**Hand-over note: robot vacuum and mop**

The customer is a home-appliance brand that sells only through its web shop. It wants a middle-priced robot that vacuums and wet-wipes hard floors in one pass, and vacuums short carpet. It plans 60,000 a year. Most of its buyers live in flats, often with pets.

**What hurts them today.** Robots arrive damaged, come back because they got stuck, or are returned over hair that the owner couldn't clear.

**What it must do**
- Pass under furniture with 110 mm of clearance.
- Drive in between chair legs 400 mm apart, turn on the spot and come out again.
- Cross bevelled door sills 15 mm high.
- Map the rooms, also at night with the lights off. Any light it sends out must be eye-safe (class 1).
- Give 4000 Pa of suction, and run two hours on a charge in normal cleaning.
- Hold at least 0.2 litre of dust and 0.2 litre of water.
- Weigh no more than 3.5 kg with water and dust aboard.
- Never drive down a stair. Stop its wheels when picked up. One press must stop every drive, even if the software hangs.

**What it must fit**
- The brand's dock: 19 V, 0.6 A, two sprung pins 90 mm apart and 75 mm above the floor, with a 38 kHz infrared beacon.
- A later dock will suck the dust out from behind, without anyone touching the robot.

**Shipping and returns**
- It travels by parcel service and must survive a 0.8 m drop in its box.
- Owners empty and refill it without tools. With nothing more than a screwdriver they clear hair from whatever sweeps the floor, and change worn sweeping parts, cloth and battery.

It lives indoors among dust, hair and damp. Household appliance safety rules (EN 60335) apply. Processes and suppliers are open.

**Design reasoning**

**A body that can turn where it stands**

The 400 mm gap settles the plan. A D-shaped body cleans corners better, but at 335 mm wide its front corners would lie 243 mm from the middle of the axle and sweep a 485 mm circle. A round body of 335 mm with its axle 8 mm behind centre sweeps 2 × (167.5 + 8) = 351 mm. I take the round one and let a side brush reach the corners. Its soft arms and bristles stick out and bend at the chair leg.

**Seeing in the dark within 110 mm**

A camera is flatter but needs light. A spinning laser head works at night, and looks out at 87.5 mm, above the rim's crest at about 82. It costs a turret up to 100 mm, which still passes under the furniture. A fixed ABS cap on posts covers the head, so neither a sofa nor the packing presses on it. The rotor runs on one 6804 bearing. A round belt drives it at 5.84 to 1 for 330 rpm. Power crosses by coils and data by light through the hollow axis, so there are no slip rings to wear.

**Sills, and wheels that reach down**

The belly stands 11 mm up, so a 15 mm sill can lift it off rigid wheels. Each wheel therefore hangs on a 50 mm arm that drops 25 mm. The spring pulls about 14 N: 14 × 23.2 / 49.6 = 6.5 N at the tyre, and an estimated 5.5 N fully dropped. With the belly on a sill, two tyres at 6 N and a friction of 0.7 pull 8.4 N. The belly's drag is about 0.3 × 19 = 5.7 N.

The nose has a 40° chamfer up to 21.5 mm, and the caster a 37° front, so a sill lifts them.

The arm is also the gearbox, 53.7 to 1.
- **Carpet:** rolling takes about 0.1 × 31 = 3 N, and starting at 0.3 m/s² another 0.9 N. The rated 0.13 N·m gives 3.8 N at each tyre.
- **A 30° bevel:** 15.5 N × sin 30° × 34 mm = 0.26 N·m a wheel, against a peak of 0.5.
- **Motor:** 6000 rpm at 12 V means 19 mN·m per ampere. At 75% efficiency the peak takes 0.65 A, and the bridge allows 1.5 A.

A 688 ball bearing beside the wheel carries the load. Gears alternate between PA6 and acetal, so no plastic meshes with itself.

**Picking up dirt**

A 39 mm roller with bristles and rubber blades turns at about 1240 rpm. Fixed in the chassis, it would dig in as the wheels sink into carpet. Its housing floats on two pivots instead, with 5 mm of lift and 1.7 mm of drop at the roller. The motor's 12 mN·m per ampere, 2.75 A and 7.67 to 1 give about 0.2 N·m at 80% efficiency, against 0.05 in normal running. The side brush gets 28 to 1: 0.8 A gives about 0.2 N·m, and it needs 0.03.

For 4000 Pa I buy a 45 W blower. Its 48 mm impeller at 32,000 rpm has a rim speed of 80 m/s, which is 7800 Pa without losses. It sits in silicone beside the bin and blows out through foam and a perforated flank.

**Dust and water in one cartridge**

A tank inside the mop plate would have some 3.5 mm of height over 270 cm², about 0.1 litre: half the target. So tank and bin share one clear box, which slides out at the rear under a thumb catch. The tank's plan is 55 cm² and 49.6 mm deep, about 0.27 litre to the brim, and the bin holds about as much. A flap in the rear wall is held shut by the robot's own suction, and the later dock can pull it open.

A small pump feeds four drip holes through channels that fork twice, so every path is equally long. The 284 × 118 mm cloth sits on a plate with two clips.

**Bumps, stairs and the stop button**

The bumper has 4 mm of travel against two 2 N springs. That can't stop 3.1 kg at 0.3 m/s, so ledges on the chassis back it up. Its switches are held closed at rest: a broken lead reads as a knock.

Three sensors look down at the nose and the front corners. The front one is 42 mm ahead of the caster's contact, so the robot must brake at 0.3² / (2 × 0.042) = 1.1 m/s², and harder to make up for the sensor's delay. Braking presses the nose down, so this may exceed the starting ramp. Drop switches report a lifted robot. The pause button clears a flip-flop, which cuts the supply of every drive without software. One switch feeds wheels, brushes and blower from the pack, and a second feeds pump and lidar motor from 5 V. Straight on the 5 V supply, these two would run on when the software hangs.

**Materials and moulds**

At 60,000 a year most own pieces are injection moulded, with 0.5 to 1° of draft on most walls and slides only where a feature faces sideways. Chassis and gear cases are PC-ABS for toughness; shell, bumper and top plate are ABS. Tyres are TPE moulded over their hubs. Rubber seals are pressed silicone, and foams and cloth are die-cut. Motors, blower, pump, battery, bearings, sensors and screws are bought.

**Leads, hoses and the order of building**

Wheel, brush and lidar modules are built aside. The chassis takes caster, brush, wheels, side brush drive, blower, pump, bay cover and main board, in that order. The upper shell follows with lidar, button board and dock contacts. Its five plugs are reached through a hatch in the deck, which the snapped-on top plate then hides together with three screws. Leads run under the deck, and the hoses pass above and behind the brush. Bumper and top plate come next, then from below roller, guard, battery and side brush. Cartridge and mop go in last.

For service, the guard unlatches by hand and the roller slides 4.6 mm out of its socket. The caster's roller pulls out. The side brush has one screw and the battery door two. The pack comes with a fabric tab, glued up its rear end and folded flat under the door, with 35 mm to pull by. The bay leaves only about 1 mm round the pack, so without the tab owners would lever at the cells with the screwdriver.

**Check against the brief**

- Height 110 mm: met, 100.
- Turning between legs 400 mm apart: met, 351 without the soft side brush.
- Mass 3.5 kg: met, 2.8 + 0.33 = 3.1 kg.
- Dust and water, 0.2 litre each: met, about 0.27.
- Two hours: to be tested. At an average of 22 W a new pack lasts 2.1 h (14.4 V × 3.2 Ah = 46 Wh), and ageing soon uses up that margin. Larger cells (3.5 Ah give 2.3 h) or a lower average must restore it. At full suction the blower alone empties the pack in an hour.
- 4000 Pa: not shown. The blower is rated at just that, with nothing left for leaks and filter; at the mouth, to be tested. If it falls short, a stronger blower must go in.
- Mapping in the dark: to be tested, once the navigation module is chosen.
- Eye-safe light: the laser head is rated class 1; the infrared sensors are to be tested.
- 15 mm sills: the ramps and wheel drop suit them, but the mop plate's front edge is square and needs a bevel; the climb is to be tested.
- Stairs: to be tested. Nothing looks down at the rear, so the robot may only reverse over floor it has just crossed.
- Stop when lifted: left to the drop switches and the software, to be tested.
- One press stops every drive, even if the software hangs: met by the circuit. The flip-flop cuts two wheels, two brushes and the blower on one supply, and pump and lidar motor on the other: 5 + 2 = 7, which is every drive.
- Dock: the contacts match it, centred 90 mm apart at 75 mm, with two infrared receivers between them. Docking and emptying from behind are to be tested.
- Emptying and refilling without tools, service with a screwdriver: met, but for the battery. The pull that its tab needs to free the pack from the socket is to be tested.
- Parcel drop: to be tested, once the box and its cushions are designed; the model has none yet.
- EN 60335: to be tested.
- Getting stuck: furniture 82 to 100 mm up passes the bumper and catches the turret. The wheels can then slip instead of stalling, so the software must notice by the lidar that the robot stands still; to be tested.
- One pass, and short carpet: the roller runs ahead of the cloth; the cleaning is to be tested.
- Dust, hair and damp: the gears are encased, but a coating for the boards must still be specified, then tested.
- Middle price: not costed.

Two more points stay open. The cloth doesn't lift, so the owner must take it off for carpet. The customer must say whether that will do, or the plate needs a lift. With bin and tank full and the mop off, the centre of mass is only an estimated 5 to 6 mm ahead of the axle. The caster would then lift at about 1.2 m/s² on a hard floor. On carpet the rolling drag moves the tyres' support 0.1 × 34 = 3.4 mm forward, which leaves only 1.2 × (5.5 − 3.4) / 5.5 = 0.46 m/s², or 1.2 × (5 − 3.4) / 5.5 = 0.35 if the centre of mass is just 5 mm ahead. That is why the wheels start at 0.3 on every floor; on carpet this is to be tested, once the centre of mass is worked out from weighed parts.

design.py (build123d, millimetres) builds the pieces and their assembly, and ends with product, the parts list, where each made piece names the folder of its shop programs. Its other words: bodies: what moves as one, the first standing still; joins: how the copies of a body hold; joints: a tree, each at 0 in the pose drawn; stops: copies that meet at the end of a range; couples: gears, screws, belts and cables; followers: pushed along until they touch; rolls: how it runs on the floor; springs: their two ends; cables: drawn only; order: each copy with the way it comes from, and how far; show: about six seconds of the product at work; along: threaded on before the wire is fixed; slings: cloth or cord fast to two bodies; limbs: a latch, tab or flap that bends as part of its piece; yearly: how many are made in a year; spec: the ratings, loads, sizes and flows of such a product; drives: what moves each axis; tools: tool points with their payload. Part 1 of 5:

FILE: design.py
"""Round robot vacuum and mop with a lidar turret. The nose points to -y; its left side is +x."""
import functools
import math

from build123d import *
from build123d.topology import SkipClean


# ---------------------------------------------------------------- mouldings and screws
PANEL, WALL, RIB = 3, 2, 1.5
DRAFT, RIB_DRAFT, CASE_DRAFT = 1, 0.5, 0.7
SCREW, SMALL_SCREW = 2.9, 2.2  # thread-forming screws, ISO 7049
BOSS, SMALL_BOSS = 5.8, 4.6
CLEAR, SMALL_CLEAR = 3.3, 2.5

# ---------------------------------------------------------------- body
BODY_R, HEIGHT = 167.5, 100
BELLY, FLOOR = 11, 13  # the underside, and the floor of the bays in it
FLAT_R, RAMP_R, RAMP_Z = 122, 147, 21.5  # the belly rises from its flat to the rim
NOSE_R, RIM_R = 141, 162.8
NOSE_RAMP = 40  # a chamfer under the nose, by which it rides up a sill
LEDGE_UNDER, LEDGE = 26.4, 28.4
SKIRT_R = 151
SHELL_R, SHELL_TOP_R, SHELL_FOOT = 165.2, 162, 24.5
CEILING, DECK, TOP = 75.5, 78, 81
GROOVE_R, GROOVE_UNDER, GROOVE_Z = 141, 74.3, 76.3  # the bumper's flange slides in this groove
PLATE_R = 147
COVE = [(157, 82), [153, 79.4], (148.6, 78.3)]  # from the rim's crest down to the top plate
EDGE_Z = 80.6
GAP_AT, GAP_ANGLE, GAP = (160, 13.6), 17, 6
VENT_Y, VENT_Z, VENT_PITCH, VENT_ROW, VENT_D = 50, 35, 4.2, 3.1, 2
VENT_COLUMNS, VENT_ROWS = 11, 11
VENT_ANGLE, HOLDER_R, HOLDER_Z, HOLDER_SLOT = 26, 153, 35, 5  # foam and speaker stand behind the vents
FOAM_W, FOAM_H, FOAM_T = 44, 38, 7
CONTACT_R, CONTACT_ARC, CONTACT_Z, CONTACT_W, CONTACT_T = 163.8, (66, 82), 75, 6, 0.4
CONTACT_BEND, CONTACT_TAB = 0.8, 6
TOP_SCREWS, TOP_SCREW_Z = [(52, -125), (-52, -125), (-71, -58)], 38  # under the top plate
BELLY_SCREWS, BELLY_SCREW_Z = [(85, -60.5), (83, 120), (-83, 120)], 65
HOOKS = [(20, -114, -1), (-20, -114, -1), (104, -80, -1), (-108, -78, -1), (48, 122, 1), (-48, 122, 1), (120, 58, 1), (-120, 58, 1)]  # x, y, way of the barb
HOOK_W, HOOK_Z, HOOK_BARB, HOOK_RAMP, HOOK_TIP = 8, 70.5, 0.8, 0.55, 1.8
SPRUE, SPRUE_D = (0, 20), 6  # the hole in the deck where the sprue is drilled out
HARNESS_HATCH, DECK_WINDOW = (46, 76, -114, -55), (6, 62, 56, 110)  # under the top plate: the shell's leads are plugged in through the hatch, and the windows lighten the tail
LABEL = (-1, 59, -85, -20)
FRONT_RIBS, FRONT_RIB_Z = [[(20, -17), (20, -77), (12.3, -91.6)], [(62, -17), (62, -118)], [(-17, -44), (62, -44)], [(-17, -77), (95, -77), (103, -83.3)], [(22, -102), (74.6, -102), (78.3, -108)]], 38
LOW_RIBS, LOW_RIB_Z = [[(62, -37), (97, -37)], [(-60, -49), (-97, -49)], [(-74, 108), (-116, 108)], [(-120, 49), (-120, 104)], [(-50, -95), (-50, -128)]], 24
BULKHEAD, BULKHEAD_Z = [(62, -118), (88, -102), (108, -77), (117, -66)], 52

# ---------------------------------------------------------------- bumper
BUMPER_R, BUMPER_TOP_R, BUMPER_FOOT = 166.6, 163, 26.2
BUMPER_TRAVEL = 4
BAND_Z, BAND_ARC = (29, 37), 87
WINDOW_Z, WINDOW_Y, WINDOW_T = (45.5, 71), -10, 2
STRIP_Z, STRIP_R, STRIP_SIDE_R = 23.2, 148, 153.5
STRIP_SCREW_R, STRIP_SCREW_ANGLES = 162, (18, 53.5, 87.7)  # to each side of the nose
STRIP_RELIEF_R, STRIP_SCALLOP_R = (154, 158, 158), 25.5  # round the cliff windows and the side brush
PEG_X, PEG_Y, PEG_L, PEG_W = 152, -35, 3, 6  # the pegs that guide and stop the bumper and work its switches
BUMPER_SWAY, PEG_RAMP, PEG_BEVEL = 2, 40, 0.7  # a push from the side drives the near peg back along a ramp
BUMPER_SPRING_D, BUMPER_SPRING_WIRE, BUMPER_SPRING_L, BUMPER_SPRING_X, BUMPER_SPRING_Z, BUMPER_SPIGOT = 5, 0.5, 20, 153.4, 31.2, 2
BUMP_SWITCH_X, BUMP_PRESS = 147.4, 8  # at rest each peg holds its lever in by this angle; a knock lets it go
KNOCK_R = 155.7  # ledges that take a hard knock on the nose
DOCK_EYE_X, WALL_EYE_Y, EYE_Z, EYE_W, EYE_H, EYE_L = 24, -68, 58, 8, 6, 7  # behind the window
REAR_EYE = (16, 157.6, 73)  # between the contacts: the robot backs into its dock
CLIFF_KEEPERS = [(-8, 8), (-11.5, 4.8), (-4.8, 11.5)]  # ribs over each cliff sensor, from its middle
CLIFF_ANGLES, CLIFF_R, CLIFF_L, CLIFF_W, CLIFF_Z = (270, 333.5, 206.5), 144.7, 27.6, 6.2, 22.5

# ---------------------------------------------------------------- turret, lidar and buttons
TURRET, TURRET_R, NECK_R, BRIM_Z, SILL_Z = (0, -37.5), 37.5, 34, 93, 82.6
POST_W, POST_CORNER = 4.6, (27.2, 14.4)
HEAD_R, HEAD_TOP, LENS_Z = 30.5, 95, 87.5
LIDAR_Z, LIDAR_RIM, LIDAR_EAR_R, LIDAR_EAR_Z = 63, 69, 43, 64.3
LIDAR_BEARING_Z, ROTOR_Z, BELT_Z, BELT_D = 66, 74, 67.8, 1.5
ROTOR_PITCH_R, PULLEY_PITCH_R, PULLEY_X, PULLEY_D, PULLEY_L = 29.2, 5, 44, 12, 3.6
INDEX_R, INDEX_TEETH, HOOD_SCREW_X = 23.5, 15, 21
LENSES = [(-6, 9), (9, 5)]  # x and diameter of the receiver's and the laser's opening
ROTOR_BOARD, HEAD_FOOT, COIL_LEAD_X = (-16, 16, -19, 14), 80, 2.3
ROTOR_SOCKETS = {"head": (-8.5, -12.5), "index": (6, -12.5)}
BUTTON_Y, BUTTON_X, BUTTON_D, RECESS_W, BUTTON_TRAVEL = -96, 13, 21, 25, 0.3
BUTTON_PLAY = 0.3  # under the top plate, so that no switch is held down
BUTTON_BOARD_Z, BUTTON_BOARD_SCREW_X, BUTTON_BOARD = 69.1, 31, (72, 20)
BOARD_T, TACT_H = 1.6, 4.3

# ---------------------------------------------------------------- gears (module, teeth, shift) and their cases
BACKLASH, GEAR_ROOM, GEAR_PIN, GEAR_BORE = 0.2, 0.8, 2, 2.2
PINION, FIRST_WHEEL, FIRST_PINION = (0.5, 12, 0.3), (0.5, 46, -0.3), (0.6, 12, 0.3)
SECOND_WHEEL, SECOND_PINION = (0.6, 44, -0.3), (0.8, 11, 0.3)
WHEEL_GEAR, SIDE_GEAR = (0.8, 42, -0.3), (0.8, 22, -0.3)
IDLER, ROLLER_GEAR = (0.8, 27, -0.3), (0.8, 22, 0.3)
PINION_Z, PINION_L = 2.3, 4  # all heights count from the motor's face
SHAFT, ROLLER_SHAFT, SHAFT_FLAT, SHAFT_PRESS, LEAD_IN = 2, 2.3, 0.5, 0.04, 0.3
PIN_Z, PIN_L = 1, 14
FIRST_Z, SECOND_Z, LAST_Z = (2.8, 5.3, 8.9), (5.7, 8.7, 13.7), (9.2, 13.6)
ROLLER_MESH_Z, ROLLER_BEARING_Z = (6.9, 12), 1.4
CASE_WALL, DEEP_CASE, FLAT_CASE, SPIGOT = 1.8, 14.2, 12.8, 0.8
MOTOR_SCREW_R, ROLLER_MOTOR_SCREW_R = 8.5, 8

# ---------------------------------------------------------------- wheels
WHEEL_X, WHEEL_Y, WHEEL_R, WHEEL_W = 108, 8, 34, 16
TREAD_BLOCKS, TREAD_H, HUB_R = 20, 2.5, 28
ARM_X, ARM_L, ARM_TILT, ARM_DROP = 117, 50, 7, 31.5
BARREL_R, JOURNAL_R, TRUNNION_R = 14.7, 13.7, 4
JOURNAL_PLAY, TRUNNION_PLAY, ARM_FLOAT = 0.14, 0.1, 0.25
LUG_L, LUG_LEAN, LUG_R, LUG_POST = 24, 15, 4, 5
WELL_X, WELL_STEP, WELL_Y, WELL_FRONT, WELL_WALL = (98.6, 136), (123, 29.5), (-37.5, 46.5), -57, 2.4
HOUSING_ROOF = 56.5
HOUSING_SCREWS = [(104, -63), (142, -14), (130.5, 37)]
WHEEL_SPRING_X, WHEEL_SPRING_D, WHEEL_SPRING_WIRE, ANCHOR_Y, ANCHOR_L = 125, 9, 0.9, 27, 5
DROP_SWITCH = (113.5, -24.8)
CASTER, CASTER_WELL_R, CASTER_R, CASTER_TRAIL = (0, -113.5), 24.2, 22, 11
CASTER_ROLLER_R, CASTER_ROLLER_W, CASTER_UNDER, CASTER_AXLE_L = 11, 22, 6.5, 28
CASTER_SOLE_R, CASTER_RAMP = 17, 37  # from a flat round the roller, a cone rises to the front and rides up sills
CASTER_RIM, CASTER_AXLE_D, CASTER_FINGER, CASTER_FINGER_ROOT, CASTER_BARB = 20, 3, 1.25, 18, 0.5
CASTER_SEAT, CASTER_SOCKET, STEM_D, STEM_FOOT, STEM_L = 29.6, 44, 4, 21.6, 25

# ---------------------------------------------------------------- brushes
ROLLER, ROLLER_R, CORE_R, ROLLER_MID, ROLLER_HALF = (10, 19.5), 19.5, 10, 5, 72  # ROLLER is (y, z)
VEE, BLADE_T, BLADE_ROOT, HOOP_W = 5, 2, 8.6, 5.2
TUFT_D, TUFT_PITCH, TUFTS_A_ROW, TUFT_DEPTH = 2, 3.1, 23, 2.8
CHAMBER_R, CHAMBER_X, CHAMBER_RIM = 20.5, (-70, 84.5), 12.5
BRUSH_PIVOT, BRUSH_STOP, BRUSH_DROP, BRUSH_LIFT, BRUSH_PEG_R = (43, 18), (-8, 21), 3, 9, 2
ROLLER_MOTOR, ROLLER_BOX_SCREWS = (14, 56.5), [(-7.3, 35.5), (33, 25.5)]
THROAT_W, THROAT_H, THROAT_Z, THROAT_END = 44, 18, 35, 40
CAP_X, CAP_W, SQUARE, SQUARE_GRIP = 80, 11, 6, 4.6  # the roller slides by SQUARE_GRIP to leave its socket
GUARD_X, GUARD_Y, GUARD_Z, MOUTH_X, MOUTH_Y = (-90, 95), (-13, 48.5), 4.5, (-70, 80), (-4.8, 24.6)
GUARD_NOSE, GUARD_CREST = [(-5.3, GUARD_Z), [-10.3, 8], (-14.3, 12)], 14.3  # (y, z): the ramp by which sills and rugs lift the brush, and the top of the lip over it
LATCH_X, LATCH_Y, LATCH_Z, LATCH_WELL = (78, -73), -19.4, 14.6, (-18, 11)
WIRE_X, WIRE_Y, WIRE_Z, WIRE_D, WIRE_STAKE = (35, -25), (-7.8, 27.2), 7.6, 1.2, 1.3  # WIRE_STAKE: from each end to the middle of its stake
LIP_Y, LIP_X, GUARD_HOOK_X = 28.8, (-70, 82), (-80, 89)
SIDE_BRUSH, SIDE_HUB_R, SIDE_HUB_Z, SIDE_ARM_ANGLE = (-101.5, -85), 13, (12.5, 18.5), 184
SIDE_ARM_END, TUFT_END = (41, 7), (78, 0.6)  # (radius, height); the bristles hang lower when free, and are drawn as the floor bends them
TUFT_Z = (-0.6, 0.9)
SCOOP_R, SCOOP_Z = 40, 19.5
SIDE_BOX_Z, SIDE_EAR_Z, SIDE_BOX_SCREWS = 30.5, 29.3, [(-113, -71), (-63, -114)]

# ---------------------------------------------------------------- cartridge, blower, pump
BAY_X, BAY_Y, BAY_TOP, BAY_WALL, BAY_LINTEL = 72.6, 52.2, 66, 2.4, 68.6
BAY_WINDOW = (-56, 56, 70, 138)  # in the floor, to lighten the tail
BOX_X, BOX_Y, BOX_R, BOX_Z, BOX_TOP, LID_T = 72.3, 52.5, 163, 13.1, 64.5, 1.8
GRIP_X, GRIP_Y, PORT_Z = 27, 130, 26.5  # the finger well with the emptying port
DIVIDER = [(-25, 54.5), (-25, 76), (10, 86), (10, 110), (-26, 121), (-26, 128)]
HATCH, FILTER, GASKET_T = (14, 67.6, 55.3, 116), (54.4, 66.4, 56.2, 113.4), 2.7
FINGER_DISH, LID_TAB = (31.5, 50.5, 119, 137), 9
FILL, VALVE, MAGNET = (-48, 118), (-50, 21), (-58, 66)
REED = (MAGNET[0] - 5.5, MAGNET[1])  # the magnet lies under one blade, so that its field runs along the reed
CATCH_Y, CATCH_Z, CATCH_TURN = 150.7, 69.6, 5
FLAP_STUD_X, FLAP_STUD_Z, FLAP_HINGE_Z, FLAP_TURN = 15, 17, 13, 50
BOX_WALL, BOX_GUIDES = 1.6, (62, 128)
SEAL_LIP, BELLOWS_LIP = 1, 1.2  # free heights of the lips of blower mount and bellows, which the cartridge folds back
FAN, FAN_X, FAN_R, FAN_L, FAN_MOTOR_R, FAN_END = (82, 45.5), 78, 28, 20, 14, 110  # FAN is (y, z)
FAN_NOSE_R, RUBBER = 20, 2
DUCT_WALLS, DUCT_TOP = [[(74, 51), (97, 51), (99, 49.9), (128, 49.9), (145.5, 47.3)], [(87.7, 118.6), (112, 114), (127, 88.3)]], 73.5  # lead the exhaust to the foam
COVER_END, COVER_T, COVER_SCREWS, GUARD_ROOM = 140, 1.8, [(50, 46.6), (-32, 46.6)], 26
PUMP, PUMP_TURN, PUMP_D, PUMP_Z, PUMP_L, NIPPLE = (41, -89.5), -135, 20, 16, 36, (-84, 73)  # the pump stands in the nose, where it weighs against the full tank

# ---------------------------------------------------------------- mop, battery, main board
MOP_X, MOP_Y, MOP_CENTRE, MOP_R, MOP_CORNER, MOP_T = 142, 52, (0, 4), 166, 14, 3  # the pad's pile, which the floor presses flat, isn't drawn
CHANNEL_W, CHANNEL_H, CHANNEL_STEP, DRIP_PITCH, DRIP_D = 2, 1.5, 6, 70, 1  # the water's way forks twice, and is equally long to all four holes
CHANNEL_COVER, CHANNEL_COVER_T, CHANNEL_PIN_X = (-110, 110, 68.5, 89.5), 1.5, 100
MOP_SEAL, MOP_SEAL_Z = (3, 9, 3), 8.9  # bore, diameter and free height of a foam ring
MOP_CLIP, MOP_CATCH_Z, MOP_TAPES, TAPE = (94.8, 63), 17.3, [(0, 62.8), (0, 135)], (140, 16, 1)
DOOR, DOOR_SCREWS = (-61, -6, -105.5, -15.4), [(-11.5, -34), (-11.5, -83)]
DOOR_TONGUES, CELL_BAY, CELL_BAY_TOP = (-40, -58), (-58, -19, -93, -21), 52.2
PACK, PACK_Z = (37.4, 70, 37.4), 14.4  # four 18650 cells, two by two
PACK_SOCKET, PACK_SOCKET_TOP, PACK_BLADES = (-43.5, -27), 58, (3.6, 7, 4)  # the pack plugs in as it is pushed home
PACK_TAB = (12, 0.4, 25, 35)  # width, thickness, length glued up the pack's rear end, and length loose under the pack
BOARD_Z = 56.4
BOARD = [(-60, -53), (-60, -108), (-38, -130), (38, -130), (50, -118), (87, -118), (116, -88), (116, -68), (76, -68), (76, -53)]
BOARD_SCREWS, BOARD_REST = [(16, -122), (-16, -122), (42, -58), (-13, -58), BULKHEAD[2]], (-44, -74)
# The main board's sockets: x, y, angle, family and poles. Only the two wheels, and the sensors of the two flanks, have plugs alike.
# The pack's socket lies flat; the last five take the upper shell's leads, and stand under its hatch.
SOCKETS = {
    "battery": (-51, -61.3, 0, "XT30", 2), "thermistor": (-41, -58, 90, "SH", 2), "fan": (54, -73.3, 90, "XH", 6), "roller": (-37.5, -78.5, 90, "XH", 2),
    "left wheel": (54, -92.2, 90, "PH", 8), "right wheel": (-54, -86, 90, "PH", 8), "side brush": (-54, -100, 90, "PH", 2), "pump": (43, -106, 90, "ZH", 3),
    "reed": (-44, -114, 90, "GH", 2), "speaker": (-44, -98, 90, "ZH", 2), "left sensors": (34, -119, 0, "GH", 5), "front cliff": (0, -124, 0, "GH", 3), "right sensors": (-32, -121, 0, "GH", 5),
    "charge": (54, -59.2, 90, "PH", 3), "lidar": (66, -62, 90, "GH", 6), "rear eyes": (66, -76, 90, "GH", 7), "front eyes": (66, -91.5, 90, "GH", 9), "buttons": (66, -106, 90, "GH", 4)}
SOCKET_H = {"XH": 7, "PH": 6, "ZH": 4.5, "GH": 4.2, "SH": 4.2}

# ---------------------------------------------------------------- bought units, to their data sheets
SWITCH_HX = -5.4  # lever's hinge along x
SWITCH_HY = 5.3  # lever's hinge above the mounting holes
SWITCH_REACH = 10.8  # lever's length from its hinge
SWITCH_LIFT = 12.5  # lever's slope at rest
SWITCH_WIDE = 3.2  # lever width
SWITCH_ROLLER = 0  # roller diameter, 0 for a plain lever
SWITCH_RISE = 0  # roller's axis above the lever
SWITCH_L = 12.8  # case length
SWITCH_H = 6.5  # case height
SWITCH_T = 5.8  # case thickness
SWITCH_BELOW = 1.5  # mounting holes above the case's foot
SWITCH_PITCH = 6.5  # between the mounting holes
SWITCH_HOLE = 2  # mounting hole
SWITCH_PX = -1.5  # plunger from the middle, along x
SWITCH_PD = 1.6  # plunger diameter
SWITCH_TX = [-5.08, 0, 5.08]  # terminals along x
SWITCH_TERM_W = 1.2  # terminal width
SWITCH_TERM_L = 3.5  # terminal length
SWITCH_TERM_T = 0.5  # terminal thickness
SWITCH_EYE = 0  # hole in the terminal, 0 for none
SPEAKER_D = 28  # outside diameter
SPEAKER_H = 5  # depth over all
SPEAKER_RIM = 2  # width of the gasket on the rim
SPEAKER_RIM_H = 0.6  # gasket thickness
SPEAKER_TRAY = 2.6  # basket depth, rim to floor
SPEAKER_FLOOR = 22  # diameter of the basket's floor
SPEAKER_CUP = 13.5  # magnet cup diameter
SPEAKER_VENT = 2.2  # vents in the floor


# ---------------------------------------------------------------- sketches and features
def polar(r, angle, at=(0, 0)):
    return at[0] + r * math.cos(math.radians(angle)), at[1] + r * math.sin(math.radians(angle))


def heading(a, b):
    return math.degrees(math.atan2(b[1] - a[1], b[0] - a[0]))


def meeting(a, ra, b, rb, side):
    """The point ra from a and rb from b, on the left (1) or right (-1) of the line from a to b."""
    d = math.dist(a, b)
    return polar(ra, heading(a, b) + side * math.degrees(math.acos((ra**2 + d**2 - rb**2) / (2 * ra * d))), a)


def outline(*points):
    """A sketch through the points; a point in a list is one that an arc passes on its way to the next."""
    edges, last, via = [], points[0], None
    for p in (*points[1:], points[0]):
        if isinstance(p, list):
            via = tuple(p)
            continue
        edges.append(Edge.make_three_point_arc(last, via, p) if via else Edge.make_line(last, p))
        last, via = p, None
    return Face(Wire(edges))


def rect(x0, x1, y0, y1, r=0):
    (x0, x1), (y0, y1) = sorted((x0, x1)), sorted((y0, y1))
    face = outline((x0, y0), (x1, y0), (x1, y1), (x0, y1))
    return face.fillet_2d(r, face.vertices()) if r else face


def disc(r, at=(0, 0)):
    return Face(Wire([Edge.make_circle(r, Plane((*at, 0)))]))


def hull(circles, grow=0):
    """The outline stretched round circles (centre, radius)."""
    order = []
    for a in range(360):
        c = max(circles, key=lambda c: c[1] + c[0][0] * math.cos(math.radians(a)) + c[0][1] * math.sin(math.radians(a)))
        if not order or c != order[-1]:
            order.append(c)
    if order[0] == order[-1]:
        order.pop()
    ways = [heading(a, b) - math.degrees(math.acos((ra - rb) / math.dist(a, b))) for (a, ra), (b, rb) in zip(order, order[1:] + order[:1])]
    points = []
    for (c, r), a, b in zip(order, ways[-1:] + ways, ways):
        points += [polar(r + grow, a, c), list(polar(r + grow, a + (b - a) % 360 / 2, c)), polar(r + grow, b, c)]
    return outline(*points)


def fence(lines, thick):
    """The plan of walls that run through the points of each line."""
    return [hull([(a, thick / 2), (b, thick / 2)]) for line in lines for a, b in zip(line, line[1:])]


def sector(r0, r1, a0, a1):
    return outline(polar(r0, a0), polar(r1, a0), list(polar(r1, (a0 + a1) / 2)), polar(r1, a1), polar(r0, a1), list(polar(r0, (a0 + a1) / 2)))


def notch(at, r, to, lean=3):
    """A U whose round end is about the point at, and whose flaring mouth lies at the height to."""
    way = 1 if to > at[1] else -1
    left, right = polar(r, 180 + way * lean, at), polar(r, -way * lean, at)
    flare = abs(to - left[1]) * math.tan(math.radians(lean))
    return outline(left, [at[0], at[1] - way * r], right, (right[0] + flare, to), (left[0] - flare, to))


def set_at(sketch, at=(0, 0), angle=0):
    return sketch.moved(Location((*at, 0), (0, 0, angle)))


def pad(sketches, root, tip, draft=DRAFT, on=Plane.XY, mode=Mode.ADD):
    """Extrudes sketches from root to tip, narrowing by the draft."""
    prisms = []
    for sketch in sketches if isinstance(sketches, list) else [sketches]:
        up = sketch.normal_at().Z > 0
        turn = Rotation(0 if up else 180, 0, 0)
        prism = extrude(sketch.moved(turn), amount=abs(tip - root), taper=draft, clean=False, mode=Mode.PRIVATE).solid().moved(turn)
        prisms.append((prism if up == (tip > root) else prism.mirror(Plane.XY)).moved(on.offset(root).location))
    add(prisms, mode=mode)


def pocket(sketches, mouth, floor, draft=DRAFT, on=Plane.XY):
    return pad(sketches, mouth, floor, draft, on, Mode.SUBTRACT)


def posts(points, d, root, tip, draft=RIB_DRAFT, on=Plane.XY, mode=Mode.ADD):
    """Round posts, d across at the tip."""
    wide = d / 2 + abs(tip - root) * math.tan(math.radians(draft))
    seats = [Plane(on.from_local_coords((*p, root)), x_dir=on.x_dir, z_dir=on.z_dir * (1 if tip > root else -1)) for p in points]
    add([Solid.make_cone(wide, d / 2, abs(tip - root), s) if draft else Solid.make_cylinder(d / 2, abs(tip - root), s) for s in seats], mode=mode)


def holes(points, d, mouth, floor, draft=0, on=Plane.XY):
    """Round holes, d across at the floor."""
    posts(points, d, mouth, floor, draft, on, Mode.SUBTRACT)


def turned(profile, at=(0, 0), start=0, arc=360, mode=Mode.ADD):
    """Revolves a profile of (radius, height) about the upright axis through at."""
    section = (Plane.XZ * outline(*profile)).moved(Location((*at, 0), (0, 0, start)))
    return revolve(section, Axis((*at, 0), (0, 0, 1)), arc, mode=mode)


def facing(angle, at=(0, 0)):
    """The upright plane through at that looks outward at the angle; its sketches are (across, height)."""
    return Plane((*at, 0), x_dir=(*polar(1, angle + 90), 0), z_dir=(*polar(1, angle), 0))


def teeth(gear):
    """Involute teeth of 20 degrees, one of them on +x; gear is (module, count, shift)."""
    m, z, shift = gear
    pressure = math.radians(20)
    base, root, tip = m * z / 2 * math.cos(pressure), m * (z / 2 - 1.25 + shift), m * (z / 2 + 1 + shift)
    involute = lambda a: math.tan(a) - a
    half = lambda r: math.degrees((math.pi / 2 + 2 * shift * math.tan(pressure) - BACKLASH / 2) / z + involute(pressure) - involute(math.acos(min(base / r, 1))))
    low, points = max(base, root), []
    mid = 0.55 * low + 0.45 * tip
    for a in (360 * k / z for k in range(z)):
        flank = lambda s: [polar(root, a + s * half(low))] * (low > root) + [polar(low, a + s * half(low)), list(polar(mid, a + s * half(mid))), polar(tip, a + s * half(tip))]
        points += flank(-1) + flank(1)[::-1]
    return outline(*points)


def centres(a, b):
    return a[0] * (a[1] + b[1]) / 2


def room(gear):
    """The radius that a case leaves a gear."""
    return gear[0] * (gear[1] / 2 + 1 + gear[2]) + GEAR_ROOM


def in_mesh(axes, stages, output):
    """The angle at which each gear of a train stands, with the last at output, so that teeth lie in gaps."""
    angles = [output]
    for a, b, (driver, driven) in zip(axes[::-1], axes[-2::-1], stages[::-1]):
        way = heading(a, b)
        angles.append(way + 180 - (180 - driven[1] * (way - angles[-1])) / driver[1])
    return angles[::-1]


# ---------------------------------------------------------------- places worked out from the sizes
def both(points):
    return [(s * p[0], *p[1:]) for p in points for s in (1, -1)]


def tan(angle):
    return math.tan(math.radians(angle))


def arc_y(r, x):
    return math.sqrt(r * r - x * x)


def swung(point, angle):
    """Where a point (y, z) of the brush housing lies when the housing has risen by the angle."""
    return polar(math.dist(BRUSH_PIVOT, point), heading(BRUSH_PIVOT, point) - angle, BRUSH_PIVOT)


def bumper_r(z):
    return BUMPER_R + (BUMPER_TOP_R - BUMPER_R) * (z - BUMPER_FOOT) / (EDGE_Z - BUMPER_FOOT)


WHEEL_STAGES = [(PINION, FIRST_WHEEL), (FIRST_PINION, SECOND_WHEEL), (SECOND_PINION, WHEEL_GEAR)]
SIDE_STAGES = [*WHEEL_STAGES[:2], (SECOND_PINION, SIDE_GEAR)]
ROLLER_STAGES = [WHEEL_STAGES[0], (SECOND_PINION, IDLER), (IDLER, ROLLER_GEAR)]
PIVOT = polar(ARM_L, 180 - ARM_TILT, (WHEEL_Y, WHEEL_R))  # of the wheel arms, (y, z)
LUG = polar(LUG_L, 90 + LUG_LEAN, PIVOT)

# Each train lists its axes from the motor to the output, in its case's own plane.
ARM_FIRST = polar(centres(*WHEEL_STAGES[0]), 12)
ARM_AXES = [(0, 0), ARM_FIRST, meeting(ARM_FIRST, centres(*WHEEL_STAGES[1]), (ARM_L, 0), centres(*WHEEL_STAGES[2]), -1), (ARM_L, 0)]
ARM_BOSSES = [polar(10, 192), (30, 14.5), (12, -13)]
SIDE_SECOND = polar(centres(*SIDE_STAGES[2]), -30)
SIDE_FIRST = polar(centres(*SIDE_STAGES[1]), 53, SIDE_SECOND)
SIDE_AXES = [polar(centres(*SIDE_STAGES[0]), 82, SIDE_FIRST), SIDE_FIRST, SIDE_SECOND, (0, 0)]
SIDE_BOSSES = [polar(9, 82, SIDE_AXES[0]), (3.5, 15), (29, -9)]
SIDE_EARS = [(x - SIDE_BRUSH[0], SIDE_BRUSH[1] - y) for x, y in SIDE_BOX_SCREWS]
ROLLER_TOP = (ROLLER[0] - ROLLER_MOTOR[0], ROLLER_MOTOR[1] - ROLLER[1])
ROLLER_FIRST = polar(centres(*ROLLER_STAGES[0]), 232, ROLLER_TOP)
ROLLER_AXES = [ROLLER_TOP, ROLLER_FIRST, meeting(ROLLER_FIRST, centres(*ROLLER_STAGES[1]), (0, 0), centres(*ROLLER_STAGES[2]), 1), (0, 0)]
ROLLER_BOSSES = [(10.5, 32), (-13.6, 7)]
ROLLER_EARS = [(ROLLER[0] - y, z - ROLLER[1]) for y, z in ROLLER_BOX_SCREWS]

STRIP_SCREWS = both([polar(STRIP_SCREW_R, a - 90) for a in STRIP_SCREW_ANGLES])
LIDAR_EARS = [polar(LIDAR_EAR_R, a) for a in (45, 135, 225, 315)]
PACK_AT = ((CELL_BAY[0] + CELL_BAY[1]) / 2, (CELL_BAY[2] + CELL_BAY[3]) / 2, PACK_Z)
BUTTONS = both([(BUTTON_X, BUTTON_Y)])
BUMP_SWITCH = (BUMP_SWITCH_X, PEG_Y - SWITCH_HY - polar(SWITCH_REACH, SWITCH_LIFT - BUMP_PRESS)[1] - 0.15)
ROW_SKEW = math.degrees(math.atan(2 * VEE / (ROLLER_HALF - 1)))
ROW_L = math.hypot(2 * VEE, ROLLER_HALF - 1)
SIDE = Plane.YZ  # sketches in (y, z), heights along x
FRONT = Plane.XZ  # sketches in (x, z), heights along -y


def pilots(points, screw, mouth, floor, on=Plane.XY):
    """Cored holes in which a screw forms its thread."""
    holes(points, 0.8 * screw - 2 * abs(floor - mouth) * tan(RIB_DRAFT), mouth, floor, RIB_DRAFT, on)


def gap_line(shift, *radii):
    """Where the line along the gap between bumper and shell, shifted rearward, crosses the radii."""
    start = polar(shift, GAP_ANGLE + 90, GAP_AT)
    along = start[0] * polar(1, GAP_ANGLE)[0] + start[1] * polar(1, GAP_ANGLE)[1]
    return [polar(math.sqrt(r * r - math.hypot(*start) ** 2 + along**2) - along, GAP_ANGLE, start) for r in radii]


def half_plan(shift, way):
    """All that lies behind (1) or ahead of (-1) both gaps."""
    inner, outer = gap_line(shift, 120, 180)
    return outline(inner, outer, (outer[0], way * 190), (-outer[0], way * 190), (-outer[0], outer[1]), (-inner[0], inner[1]))


def vault(section, x0, x1, root, tip):
    """A section (y, z) run along x, with drafted ends."""
    with BuildPart() as body:
        pad(section, x0 - 1, x1 + 1, 0, SIDE)
        pad(rect(x0, x1, -200, 200), root, tip, mode=Mode.INTERSECT)
    return body.part


def flipped(sketches):
    """The sketches and their twins on the other side of the robot."""
    return [f for s in sketches for f in (s, s.moved(Rotation(0, 180, 0)))]


# ---------------------------------------------------------------- chassis
def belly_plan(inset):
    """The belly's outline: drawn in at the nose, where the bumper strip passes, and full at the rear."""
    nose, side, rear = NOSE_R - inset, RAMP_R - inset, RIM_R - inset
    a, b = gap_line(GAP / 2 + WALL + 0.4 + inset, side, rear)
    right = [polar(nose, CLIFF_ANGLES[1] - 2), polar(side, CLIFF_ANGLES[1] + 2), list(polar(side, -10)), a, b]
    left = [type(p)((-p[0], p[1])) for p in right[::-1]]
    return outline(*right, [0, rear], *left, [0, -nose])


def belly(inset):
    """The chassis as a solid dish, or the room inside it."""
    with BuildPart() as dish:
        turned([(0, BELLY + inset), (FLAT_R - inset / 4, BELLY + inset), (RAMP_R - inset / 4, RAMP_Z + inset), (BODY_R, SHELL_FOOT + inset), (BODY_R, LEDGE + inset), (0, LEDGE + inset)])
        pad(belly_plan(inset), LEDGE + inset, BELLY - 1, mode=Mode.INTERSECT)
        turned([(0, BELLY - 2), (SCOOP_R + 4 + inset / 2, BELLY - 2), (SCOOP_R + 4 + inset / 2, BELLY - 1.8 + inset), [30, 16.6 + inset], (SIDE_HUB_R + 3, SCOOP_Z + inset), (0, SCOOP_Z + inset)], SIDE_BRUSH, 220, mode=Mode.SUBTRACT)  # scoop for the side brush
    return dish.part


def well_plans(grow, front):
    (x0, x1), (step_x, step_y) = WELL_X, WELL_STEP
    return flipped([rect(x0 - grow, x1 + grow, front - grow, step_y + grow), rect(x0 - grow, step_x + grow, step_y - 5, WELL_Y[1] + grow)])


def cliff_plans(grow):
    return [set_at(rect(CLIFF_R - CLIFF_W / 2 - grow, CLIFF_R + CLIFF_W / 2 + grow, -CLIFF_L / 2 - grow, CLIFF_L / 2 + grow, 2 + grow), angle=a) for a in CLIFF_ANGLES]


def switch_pins(at, angle):
    return [polar(s * SWITCH_PITCH / 2, angle, at) for s in (1, -1)]


def throat_plan(grow, z=THROAT_Z, x=ROLLER_MID):
    return rect(x - THROAT_W / 2 - grow, x + THROAT_W / 2 + grow, z - THROAT_H / 2 - grow, z + THROAT_H / 2 + grow, 3 + grow)


def socket_plan(grow):
    return set_at(rect(-8 - grow, 8 + grow, -4 - grow, 4 + grow, 1 + grow), PACK_SOCKET)


def boss_reliefs():
    """Room for the steel that rises from below to the bosses of the bay cover."""
    return [rect(x - 4.4, x + 4.4, y - 4.6, BAY_Y - BAY_WALL + 0.45) for x, y in COVER_SCREWS]

def make_chassis():
    well_top, bay_end = PIVOT[1], math.sqrt(RIM_R**2 - (BAY_X + 3) ** 2)
    with SkipClean(), BuildPart() as chassis:
        add(belly(0))
        pad(outline((-BAY_X - 3, BAY_Y), (BAY_X + 3, BAY_Y), (BAY_X + 3, bay_end), [0, RIM_R - 0.1], (-BAY_X - 3, bay_end)), LEDGE - 3, BELLY)  # flat floor of the bay
        ledge_end = gap_line(GAP / 2 + WALL + 2, SKIRT_R)[0]
        pad(outline(ledge_end, (-ledge_end[0], ledge_end[1]), [0, -SKIRT_R]), LEDGE, LEDGE_UNDER, 0)
        seat, rear_stop = PEG_Y + PEG_L + BUMPER_SPRING_L, PEG_Y + PEG_L + BUMPER_TRAVEL
        knock = set_at(rect(SKIRT_R - 5, KNOCK_R, -5, 5), angle=STRIP_SCREW_ANGLES[0] - 90)
        pad(flipped([rect(SKIRT_R - 11, BUMP_SWITCH_X + 6.9, BUMP_SWITCH[1] - 2.2, rear_stop), rect(SKIRT_R - 4, BUMPER_SPRING_X + 3.2, rear_stop, seat + 2), knock]), LEDGE, LEDGE_UNDER, 0)  # ledges for the bumper's pegs, springs and switches
        add(belly(PANEL), mode=Mode.SUBTRACT)
        # cliff sensor housings
        pad(cliff_plans(1.6), LEDGE, CLIFF_Z - 1)
        pad([set_at(rect(CLIFF_R - 7, CLIFF_R - 3, -CLIFF_L / 2, CLIFF_L / 2), angle=a) for a in CLIFF_ANGLES], CLIFF_Z - 2, LEDGE)
        pocket(cliff_plans(0.1), LEDGE, CLIFF_Z)
        pocket(cliff_plans(-0.9), CLIFF_Z, BELLY + 5)
        # walls of the wheel wells, the brush bay and the cartridge bay
        with BuildPart(mode=Mode.PRIVATE) as walls:
            pad(well_plans(WELL_WALL, WELL_FRONT), BELLY + 1, well_top, RIB_DRAFT)
            pocket(well_plans(0.27, WELL_FRONT), well_top, BELLY + 1, RIB_DRAFT)
            pocket(flipped([rect(WELL_X[1] - 10, RAMP_R, WELL_FRONT - 6, PIVOT[0] - 7)]), well_top, BELLY + 1, RIB_DRAFT)
            pad(rect(-BAY_X - BAY_WALL, BAY_X + BAY_WALL, BAY_Y - BAY_WALL, bay_end - 4), BELLY + 1, BAY_TOP, RIB_DRAFT)
            pad(rect(-WELL_X[0] + 1, WELL_X[0] - 1, GUARD_Y[0] - 4, GUARD_Y[0] - 2), BELLY + 1, 24, RIB_DRAFT)
            posts([(x, LATCH_WELL[0]) for x in LATCH_X], 2 * LATCH_WELL[1] + 3.4, BELLY + 1, 24)
            posts(both(HOUSING_SCREWS), BOSS, BELLY + 1, well_top)
            (x0, y0), (x1, y1), tie = *HOUSING_SCREWS[:2], BOSS / 2 + 0.1
            pad(flipped([rect(x0 - tie, x0 + tie, y0, WELL_FRONT - 1), rect(WELL_X[1] + 1, x1, y1 - tie, y1 + tie)]), BELLY + 1, well_top - 0.5, RIB_DRAFT)
            posts(TOP_SCREWS, BOSS, BELLY + 1, TOP_SCREW_Z)
            posts(BELLY_SCREWS, 10.6, BELLY + 1, BELLY_SCREW_Z)
            posts(SIDE_BOX_SCREWS, BOSS, BELLY + 1, SIDE_EAR_Z)
            posts([CASTER], 2 * (CASTER_WELL_R + WALL) - 0.4, BELLY + 1, CASTER_SEAT + 2.4, DRAFT)
            pad(fence(FRONT_RIBS, 1.9), BELLY + 1, FRONT_RIB_Z, RIB_DRAFT)
            pad(fence(LOW_RIBS, 1.7), BELLY + 1, LOW_RIB_Z, RIB_DRAFT)
            pad(fence([BULKHEAD], 2.4), BELLY + 1, BULKHEAD_Z, RIB_DRAFT)
            posts(BOARD_SCREWS[4:], BOSS - 0.6, BELLY + 1, BOARD_Z)
            posts(COVER_SCREWS, BOSS, BELLY + 1, BAY_TOP)
            pad([rect(x - tie - 0.2, x + tie + 0.2, y, BAY_Y - 1) for x, y in COVER_SCREWS], BELLY + 1, BAY_TOP - 0.5, RIB_DRAFT)
            # cradles of the blower and its rubber mounts, the pump's cup, holders of foam and speaker
            pad([rect(FAN_X + 4, FAN_X + 6, FAN[0] - 32.5, FAN[0] + 34), rect(FAN_END - 4, FAN_END + RUBBER + WALL, FAN[0] - 19, FAN[0] + 19)], BELLY + 1, FAN[1], RIB_DRAFT)
            pocket(rect(FAN_END - 2.2, FAN_END + RUBBER + 0.1, FAN[0] - 17.3, FAN[0] + 17.3), FAN[1], BELLY + 1, RIB_DRAFT)
            pocket(notch(FAN, FAN_R + RUBBER, 60), FAN_X + 3, FAN_X + 7, 0, SIDE)
            pocket(notch(FAN, FAN_MOTOR_R + RUBBER, 60), FAN_END - 5, FAN_END - 1, 0, SIDE)
            pad(fence(DUCT_WALLS, 2.5), BELLY + 1, DUCT_TOP, RIB_DRAFT)
            pad(rect(WELL_X[0] - WELL_WALL + 0.2, WELL_STEP[0] + WELL_WALL - 0.2, WELL_Y[1] + 1, DUCT_WALLS[0][1][1] - 0.5), BELLY + 1, well_top - 0.3, RIB_DRAFT)
            pocket(rect(BAY_X - 1, BAY_X + 6, BAY_Y - 5, BAY_Y + 3), DUCT_TOP + 1, BAY_TOP, RIB_DRAFT)
            pocket(rect(98, 105, BAY_Y - 5, BAY_Y + 2), DUCT_TOP + 1, DUCT_TOP - 6, RIB_DRAFT)  # for the blower's lead
            posts([PUMP], PUMP_D + 4.4, BELLY + 1, PUMP_Z + 12)
            holes([PUMP], PUMP_D + 0.1, PUMP_Z + 12, PUMP_Z, RIB_DRAFT)
            holes([PUMP], PUMP_D - 2, PUMP_Z, BELLY + 1, RIB_DRAFT)
            for angle, width, top in ((VENT_ANGLE, FOAM_W, DUCT_TOP), (180 - VENT_ANGLE, SPEAKER_D, HOLDER_Z + 17)):
                slot = lambda r, t: set_at(rect(HOLDER_R - r, HOLDER_R + r, -t, t), angle=angle)
                pad(slot(HOLDER_SLOT / 2 + 2, width / 2 + 2), BELLY + 1, top, RIB_DRAFT)
                pocket(slot(HOLDER_SLOT / 2 + 0.1, width / 2 + 0.1), top, HOLDER_Z, RIB_DRAFT)
                pocket(slot(6, width / 2 - 2.5), top, HOLDER_Z + 2, RIB_DRAFT)
                pocket(slot(HOLDER_SLOT / 2 - 0.4, width / 2 - 3), HOLDER_Z + 0.5, BELLY + 1, RIB_DRAFT)
            turned([(0, 0), (BODY_R, 0), (BODY_R, SHELL_FOOT + 1), (RAMP_R, RAMP_Z + 1), (FLAT_R, BELLY + 1.2), (0, BELLY + 1.2)], mode=Mode.SUBTRACT)  # all stand on the ramp
            turned([(0, 0), (SCOOP_R + 4, 0), (SCOOP_R + 4, BELLY - 0.8), [30, 17.6], (SIDE_HUB_R + 3, SCOOP_Z + 1), (0, SCOOP_Z + 1)], SIDE_BRUSH, 220, mode=Mode.SUBTRACT)
        add(walls.part)
        pad(flipped([rect(BAY_X - 1, BAY_X + BAY_WALL - 0.4, BAY_Y + 20, bay_end - 0.5)]), BELLY + 2, LEDGE - 0.5, RIB_DRAFT)
        # battery bay with the ledge for its door
        pad(rect(DOOR[0] - WALL, DOOR[1] + WALL, DOOR[2] - WALL, DOOR[3] + 1), FLOOR - 0.5, FLOOR + WALL, 0)
        pad(rect(CELL_BAY[0] - 2.3, CELL_BAY[1] + 2.3, CELL_BAY[2] - 2.3, CELL_BAY[3] + 2.3, 4), FLOOR, CELL_BAY_TOP + WALL, RIB_DRAFT)
        posts(DOOR_SCREWS, 11, FLOOR, FLOOR + 4.5)
        posts(DOOR_SCREWS, BOSS, FLOOR + 4, FLOOR + 14)
        posts([CASTER], 8, CASTER_SEAT + 2, CASTER_SOCKET)
        posts(BOARD_SCREWS[:2], BOSS - 0.6, CASTER_SEAT + 2, BOARD_Z)
        posts(BOARD_SCREWS[2:4], BOSS - 0.6, FLOOR - 0.5, BOARD_Z)
        pad([rect(x - 7, x + 6, y - 0.7, y + 0.7) for x, y in BOARD_SCREWS[2:4]], FLOOR - 0.5, BOARD_Z - 14, RIB_DRAFT)
        pad(rect(CELL_BAY[1] + 1, BOARD_SCREWS[3][0], BOARD_SCREWS[3][1] - 2.8, BOARD_SCREWS[3][1] + 2.8), FLOOR - 0.5, CELL_BAY_TOP + 1, RIB_DRAFT)
        posts([(CELL_BAY[1] + 1.1, CELL_BAY[2] - 1.3)], 6.4, FLOOR - 0.5, CASTER_SEAT + 1.6)  # joins the bay to the caster's well
        posts([BOARD_REST], 3, CELL_BAY_TOP + 1, BOARD_Z, 0)
        posts([NIPPLE], 3.4, FLOOR - 0.5, FLOOR + 7)
        pad(flipped([rect(MOP_CLIP[0] - 4.6, MOP_CLIP[0] + 2.2, MOP_CLIP[1] - 6, MOP_CLIP[1] + 6)]), FLOOR, MOP_CATCH_Z, RIB_DRAFT)  # catches of the mop's clips
        pocket(door_plan(0.4), BELLY, FLOOR, 0)
        pocket(rect(CELL_BAY[0] - 0.3, CELL_BAY[1] + 0.3, CELL_BAY[2] - 0.3, CELL_BAY[3] + 0.3, 2), FLOOR, CELL_BAY_TOP, RIB_DRAFT)
        pocket(socket_plan(0.15), CELL_BAY_TOP, CELL_BAY_TOP + WALL, 0)
        pocket(socket_plan(1.15), CELL_BAY_TOP, CELL_BAY_TOP + 1, 0)
        pocket([rect(DOOR[0] - 0.3, CELL_BAY[0] + 1, y - 5.3, y + 5.3) for y in DOOR_TONGUES], FLOOR, FLOOR + 2.4, 0)
        pocket([rect(DOOR[0] - 4, CELL_BAY[0] - 2.4, y - 5.3, y + 5.3) for y in DOOR_TONGUES], FLOOR + 3, FLOOR, 0)
        holes(DOOR_SCREWS, 9.2, FLOOR, FLOOR + 2.5)
        pilots(DOOR_SCREWS, SCREW, FLOOR + 2.5, FLOOR + 12.5)
        pocket(rect(*LABEL, 4), BELLY, BELLY + 0.5, 0)
        # the nose's ramp and the caster well
        brow = NOSE_R + 0.6
        turned([(brow - (RAMP_Z - BELLY) / tan(NOSE_RAMP), BELLY), (brow, RAMP_Z), (brow + 1.4, RAMP_Z), (brow + 1.4, BELLY)], start=CLIFF_ANGLES[2] + 3, arc=CLIFF_ANGLES[1] - CLIFF_ANGLES[2] - 6, mode=Mode.SUBTRACT)
        holes([CASTER], 2 * CASTER_WELL_R - 0.6, BELLY, CASTER_SEAT + 0.4, DRAFT)
        posts([CASTER], 8, CASTER_SEAT + 0.5, CASTER_SEAT, 0)
        holes([CASTER], STEM_D + 0.15, CASTER_SEAT, CASTER_SOCKET, RIB_DRAFT)
        # openings for wheels, brush, side brush and cartridge
        pocket(well_plans(0.27, WELL_Y[0] + 0.27), well_top, BELLY - 1, RIB_DRAFT)
        pocket(rect(GUARD_X[0] - 0.8, GUARD_X[1] + 0.8, GUARD_Y[0] - 2.2, GUARD_Y[1] + 1.15), GUARD_ROOM, BELLY - 1, RIB_DRAFT)
        holes([(x, LATCH_WELL[0]) for x in LATCH_X], 2 * LATCH_WELL[1], GUARD_ROOM, BELLY - 1, RIB_DRAFT)
        pocket(boss_reliefs(), BELLY - 1, GUARD_ROOM, RIB_DRAFT)
        holes([SIDE_BRUSH], 12, LEDGE + 1, BELLY, RIB_DRAFT)
        pocket(rect(-BAY_X - 0.47, BAY_X + 0.47, BAY_Y - 0.47, 180), BAY_TOP + 1, FLOOR, RIB_DRAFT)
        pocket(rect(*BAY_WINDOW, 8), BELLY, FLOOR, 0)
        pocket([throat_plan(5), disc(2.6, VALVE)], -BAY_Y - 1, BAY_WALL + 0.1 - BAY_Y, 0, FRONT)
        holes([FAN], 2 * FAN_R + 1.4, FAN_X + 9, FAN_X + FAN_L + 1, 0, SIDE)
        pocket(notch(FAN, FAN_NOSE_R, 70), BAY_X - 1, BAY_X + BAY_WALL + 0.5, 0, SIDE)
        # bearings of the wheel arms and the brush housing, open upward
        for s in (1, -1):
            pocket([notch(PIVOT, JOURNAL_R + JOURNAL_PLAY, 50), notch((BRUSH_PIVOT[0], BRUSH_PIVOT[1] + 0.1), BRUSH_PEG_R + 0.2, 50, 1.5), notch(polar(0.3, 90, swung(BRUSH_STOP, -BRUSH_DROP)), BRUSH_PEG_R + 0.3, 50, 7)], s * (WELL_X[0] - 3), s * (WELL_X[0] + 1), 0, SIDE)
            pocket(notch(PIVOT, TRUNNION_R + TRUNNION_PLAY, 50), s * (WELL_X[1] - 1), s * (WELL_X[1] + 3), 0, SIDE)
            pocket(outline((WELL_Y[0] + 2, BELLY - 1), (WELL_Y[0] + 2, 30), (WELL_Y[0] - 15.7, 30)), s * (ARM_X - 0.8), s * (WELL_X[1] - 0.2), 0, SIDE)  # room for the dropped arm and its screw heads
            pocket(notch(PIVOT, BARREL_R + 0.6, 50), s * (WELL_X[0] + 1), s * (WELL_X[1] - 2), 0, SIDE)
        # guides and spring seats of the bumper, pins for its switches
        corner, sway, x = PEG_X - PEG_W / 2 + PEG_BEVEL - 0.1, BUMPER_SWAY + PEG_BEVEL - 0.1, BUMPER_SPRING_X
        guide = outline((corner, PEG_Y), (BUMPER_R, PEG_Y), (BUMPER_R, rear_stop), (corner - sway, rear_stop), (corner - sway, PEG_Y + sway / tan(PEG_RAMP)))
        pocket(flipped([guide, rect(x - 1.6, x + 1.6, seat - 4, seat)]), LEDGE, LEDGE_UNDER, 0)
        pad(flipped([rect(x - 2.2, x + 3, seat, seat + 1.8)]), LEDGE, BUMPER_SPRING_Z + 3, RIB_DRAFT)
        pad(flipped([rect(x - 1.3, x + 1.3, seat - 3, seat + 1)]), BUMPER_SPRING_Z - 1.3, BUMPER_SPRING_Z + 1.3, 0)
        posts(both(switch_pins(BUMP_SWITCH, 0)), 2, LEDGE, LEDGE + 4)
        # screw holes, slots for the mop's clips, drip hole
        pilots(both(HOUSING_SCREWS), SCREW, well_top, well_top - 14)
        pilots(TOP_SCREWS, SCREW, TOP_SCREW_Z, TOP_SCREW_Z - 14)
        pilots(SIDE_BOX_SCREWS, SCREW, SIDE_EAR_Z, SIDE_EAR_Z - 7.8)
        pilots(COVER_SCREWS, SCREW, BAY_TOP, BAY_TOP - 14)
        pilots(BOARD_SCREWS, SCREW, BOARD_Z, BOARD_Z - 14)
        holes(BELLY_SCREWS, 7.2, BELLY, BELLY_SCREW_Z - WALL, RIB_DRAFT)
        holes(BELLY_SCREWS, CLEAR, BELLY_SCREW_Z - WALL, BELLY_SCREW_Z)
        pocket(flipped([rect(MOP_CLIP[0] - 2.9, MOP_CLIP[0] + 0.2, MOP_CLIP[1] - 4.25, MOP_CLIP[1] + 4.25)]), BELLY, MOP_CATCH_Z, RIB_DRAFT)
        holes([NIPPLE], 1.4, BELLY, FLOOR + 7, RIB_DRAFT)
    return chassis.part.clean()


def door_plan(grow):
    x0, x1, y0, y1 = DOOR[0] - grow, DOOR[1] + grow, DOOR[2] - grow, DOOR[3] + grow
    r = CASTER_WELL_R + 1.7 - grow
    return outline((x0, y0), (-math.sqrt(r * r - (y0 - CASTER[1]) ** 2), y0), list(polar(r, 130, CASTER)), (x1, CASTER[1] + math.sqrt(r * r - x1 * x1)), (x1, y1), (x0, y1))


def make_battery_door():
    with BuildPart() as door:
        pad(door_plan(0), FLOOR, BELLY)
        posts(DOOR_SCREWS, 8.8, FLOOR, FLOOR + 2.5, 0)
        pad([rect(DOOR[0] - 3, DOOR[0] + 3, y - 5, y + 5) for y in DOOR_TONGUES], FLOOR + 0.1, FLOOR + 1.8, 0)  # tongues
        pad([rect(DOOR[0], DOOR[0] + 3, y - 5, y + 5) for y in DOOR_TONGUES], FLOOR, FLOOR + 0.1, 0)
        pad([rect(x - 0.6, x + 0.6, CELL_BAY[2] + 4, CELL_BAY[3] - 4) for x in (CELL_BAY[0] + 10, CELL_BAY[1] - 10)], FLOOR, PACK_Z, 0)  # ribs under the pack
        holes(DOOR_SCREWS, 6.4, BELLY, FLOOR + 0.8)
        holes(DOOR_SCREWS, CLEAR, FLOOR, FLOOR + 2.5)
    return door.part


def make_bay_cover():
    """Roofs the cartridge's bay and carries the reed switch."""
    x, y, top = BAY_X + BAY_WALL - 0.3, BAY_Y - BAY_WALL + 0.4, BAY_LINTEL + COVER_T
    with BuildPart() as cover:
        pad(rect(-x, x, y, COVER_END), BAY_TOP, top)
        pocket(rect(1.7 - x, x - 1.7, y + 1.7, COVER_END + 1), BAY_TOP, BAY_LINTEL)
        pad([hull([(p, 3.8), ((p[0], y - 1), 2.4)]) for p in COVER_SCREWS], BAY_TOP, BAY_TOP + WALL, 0)
        pad(flipped([rect(BOX_X - 2, BOX_X - 2 + RIB, BOX_Y + 4, COVER_END - 4)]), BAY_LINTEL, BOX_TOP + LID_T + 0.4, 0)  # hold the cartridge down
        pad([set_at(rect(-6, 6, s * 1.55, s * 2.9), REED) for s in (1, -1)], top, top + 2, 0)
        pocket([rect(hx - 7, hx + 7, hy - 5, hy + 3, 1) for hx, hy, _ in HOOKS[4:6]], BAY_LINTEL, top, 0)
        holes(COVER_SCREWS, CLEAR, BAY_TOP, BAY_TOP + WALL)
    return cover.part


def make_cliff_window():
    with BuildPart() as window:
        pad(rect(-CLIFF_W / 2 - 0.12, CLIFF_W / 2 + 0.12, -CLIFF_L / 2 - 0.12, CLIFF_L / 2 + 0.12, 2.12), LEDGE - CLIFF_Z, 0)
        pocket(rect(1 - CLIFF_W / 2, CLIFF_W / 2 - 1, 1.2 - CLIFF_L / 2, CLIFF_L / 2 - 1.2, 1), LEDGE - CLIFF_Z, 1.2, RIB_DRAFT)
    return window.part


# ---------------------------------------------------------------- upper shell, top plate, turret cap, buttons
def vent_points():
    return [(VENT_Y + (i + j % 2 / 2) * VENT_PITCH, VENT_Z + j * VENT_ROW) for j in range(VENT_ROWS) for i in range(VENT_COLUMNS - j % 2)]


def contact_tabs():
    """Where the two tabs of the left charging contact pass through the wall, in x."""
    inner = CONTACT_R - CONTACT_BEND
    return [polar(inner, CONTACT_ARC[0])[0] + CONTACT_BEND + CONTACT_T / 2, polar(inner, CONTACT_ARC[1])[0] - CONTACT_BEND - CONTACT_T / 2]


def eye_plan(across, z=EYE_Z):
    return rect(across - EYE_W / 2, across + EYE_W / 2, z - EYE_H / 2, z + EYE_H / 2)
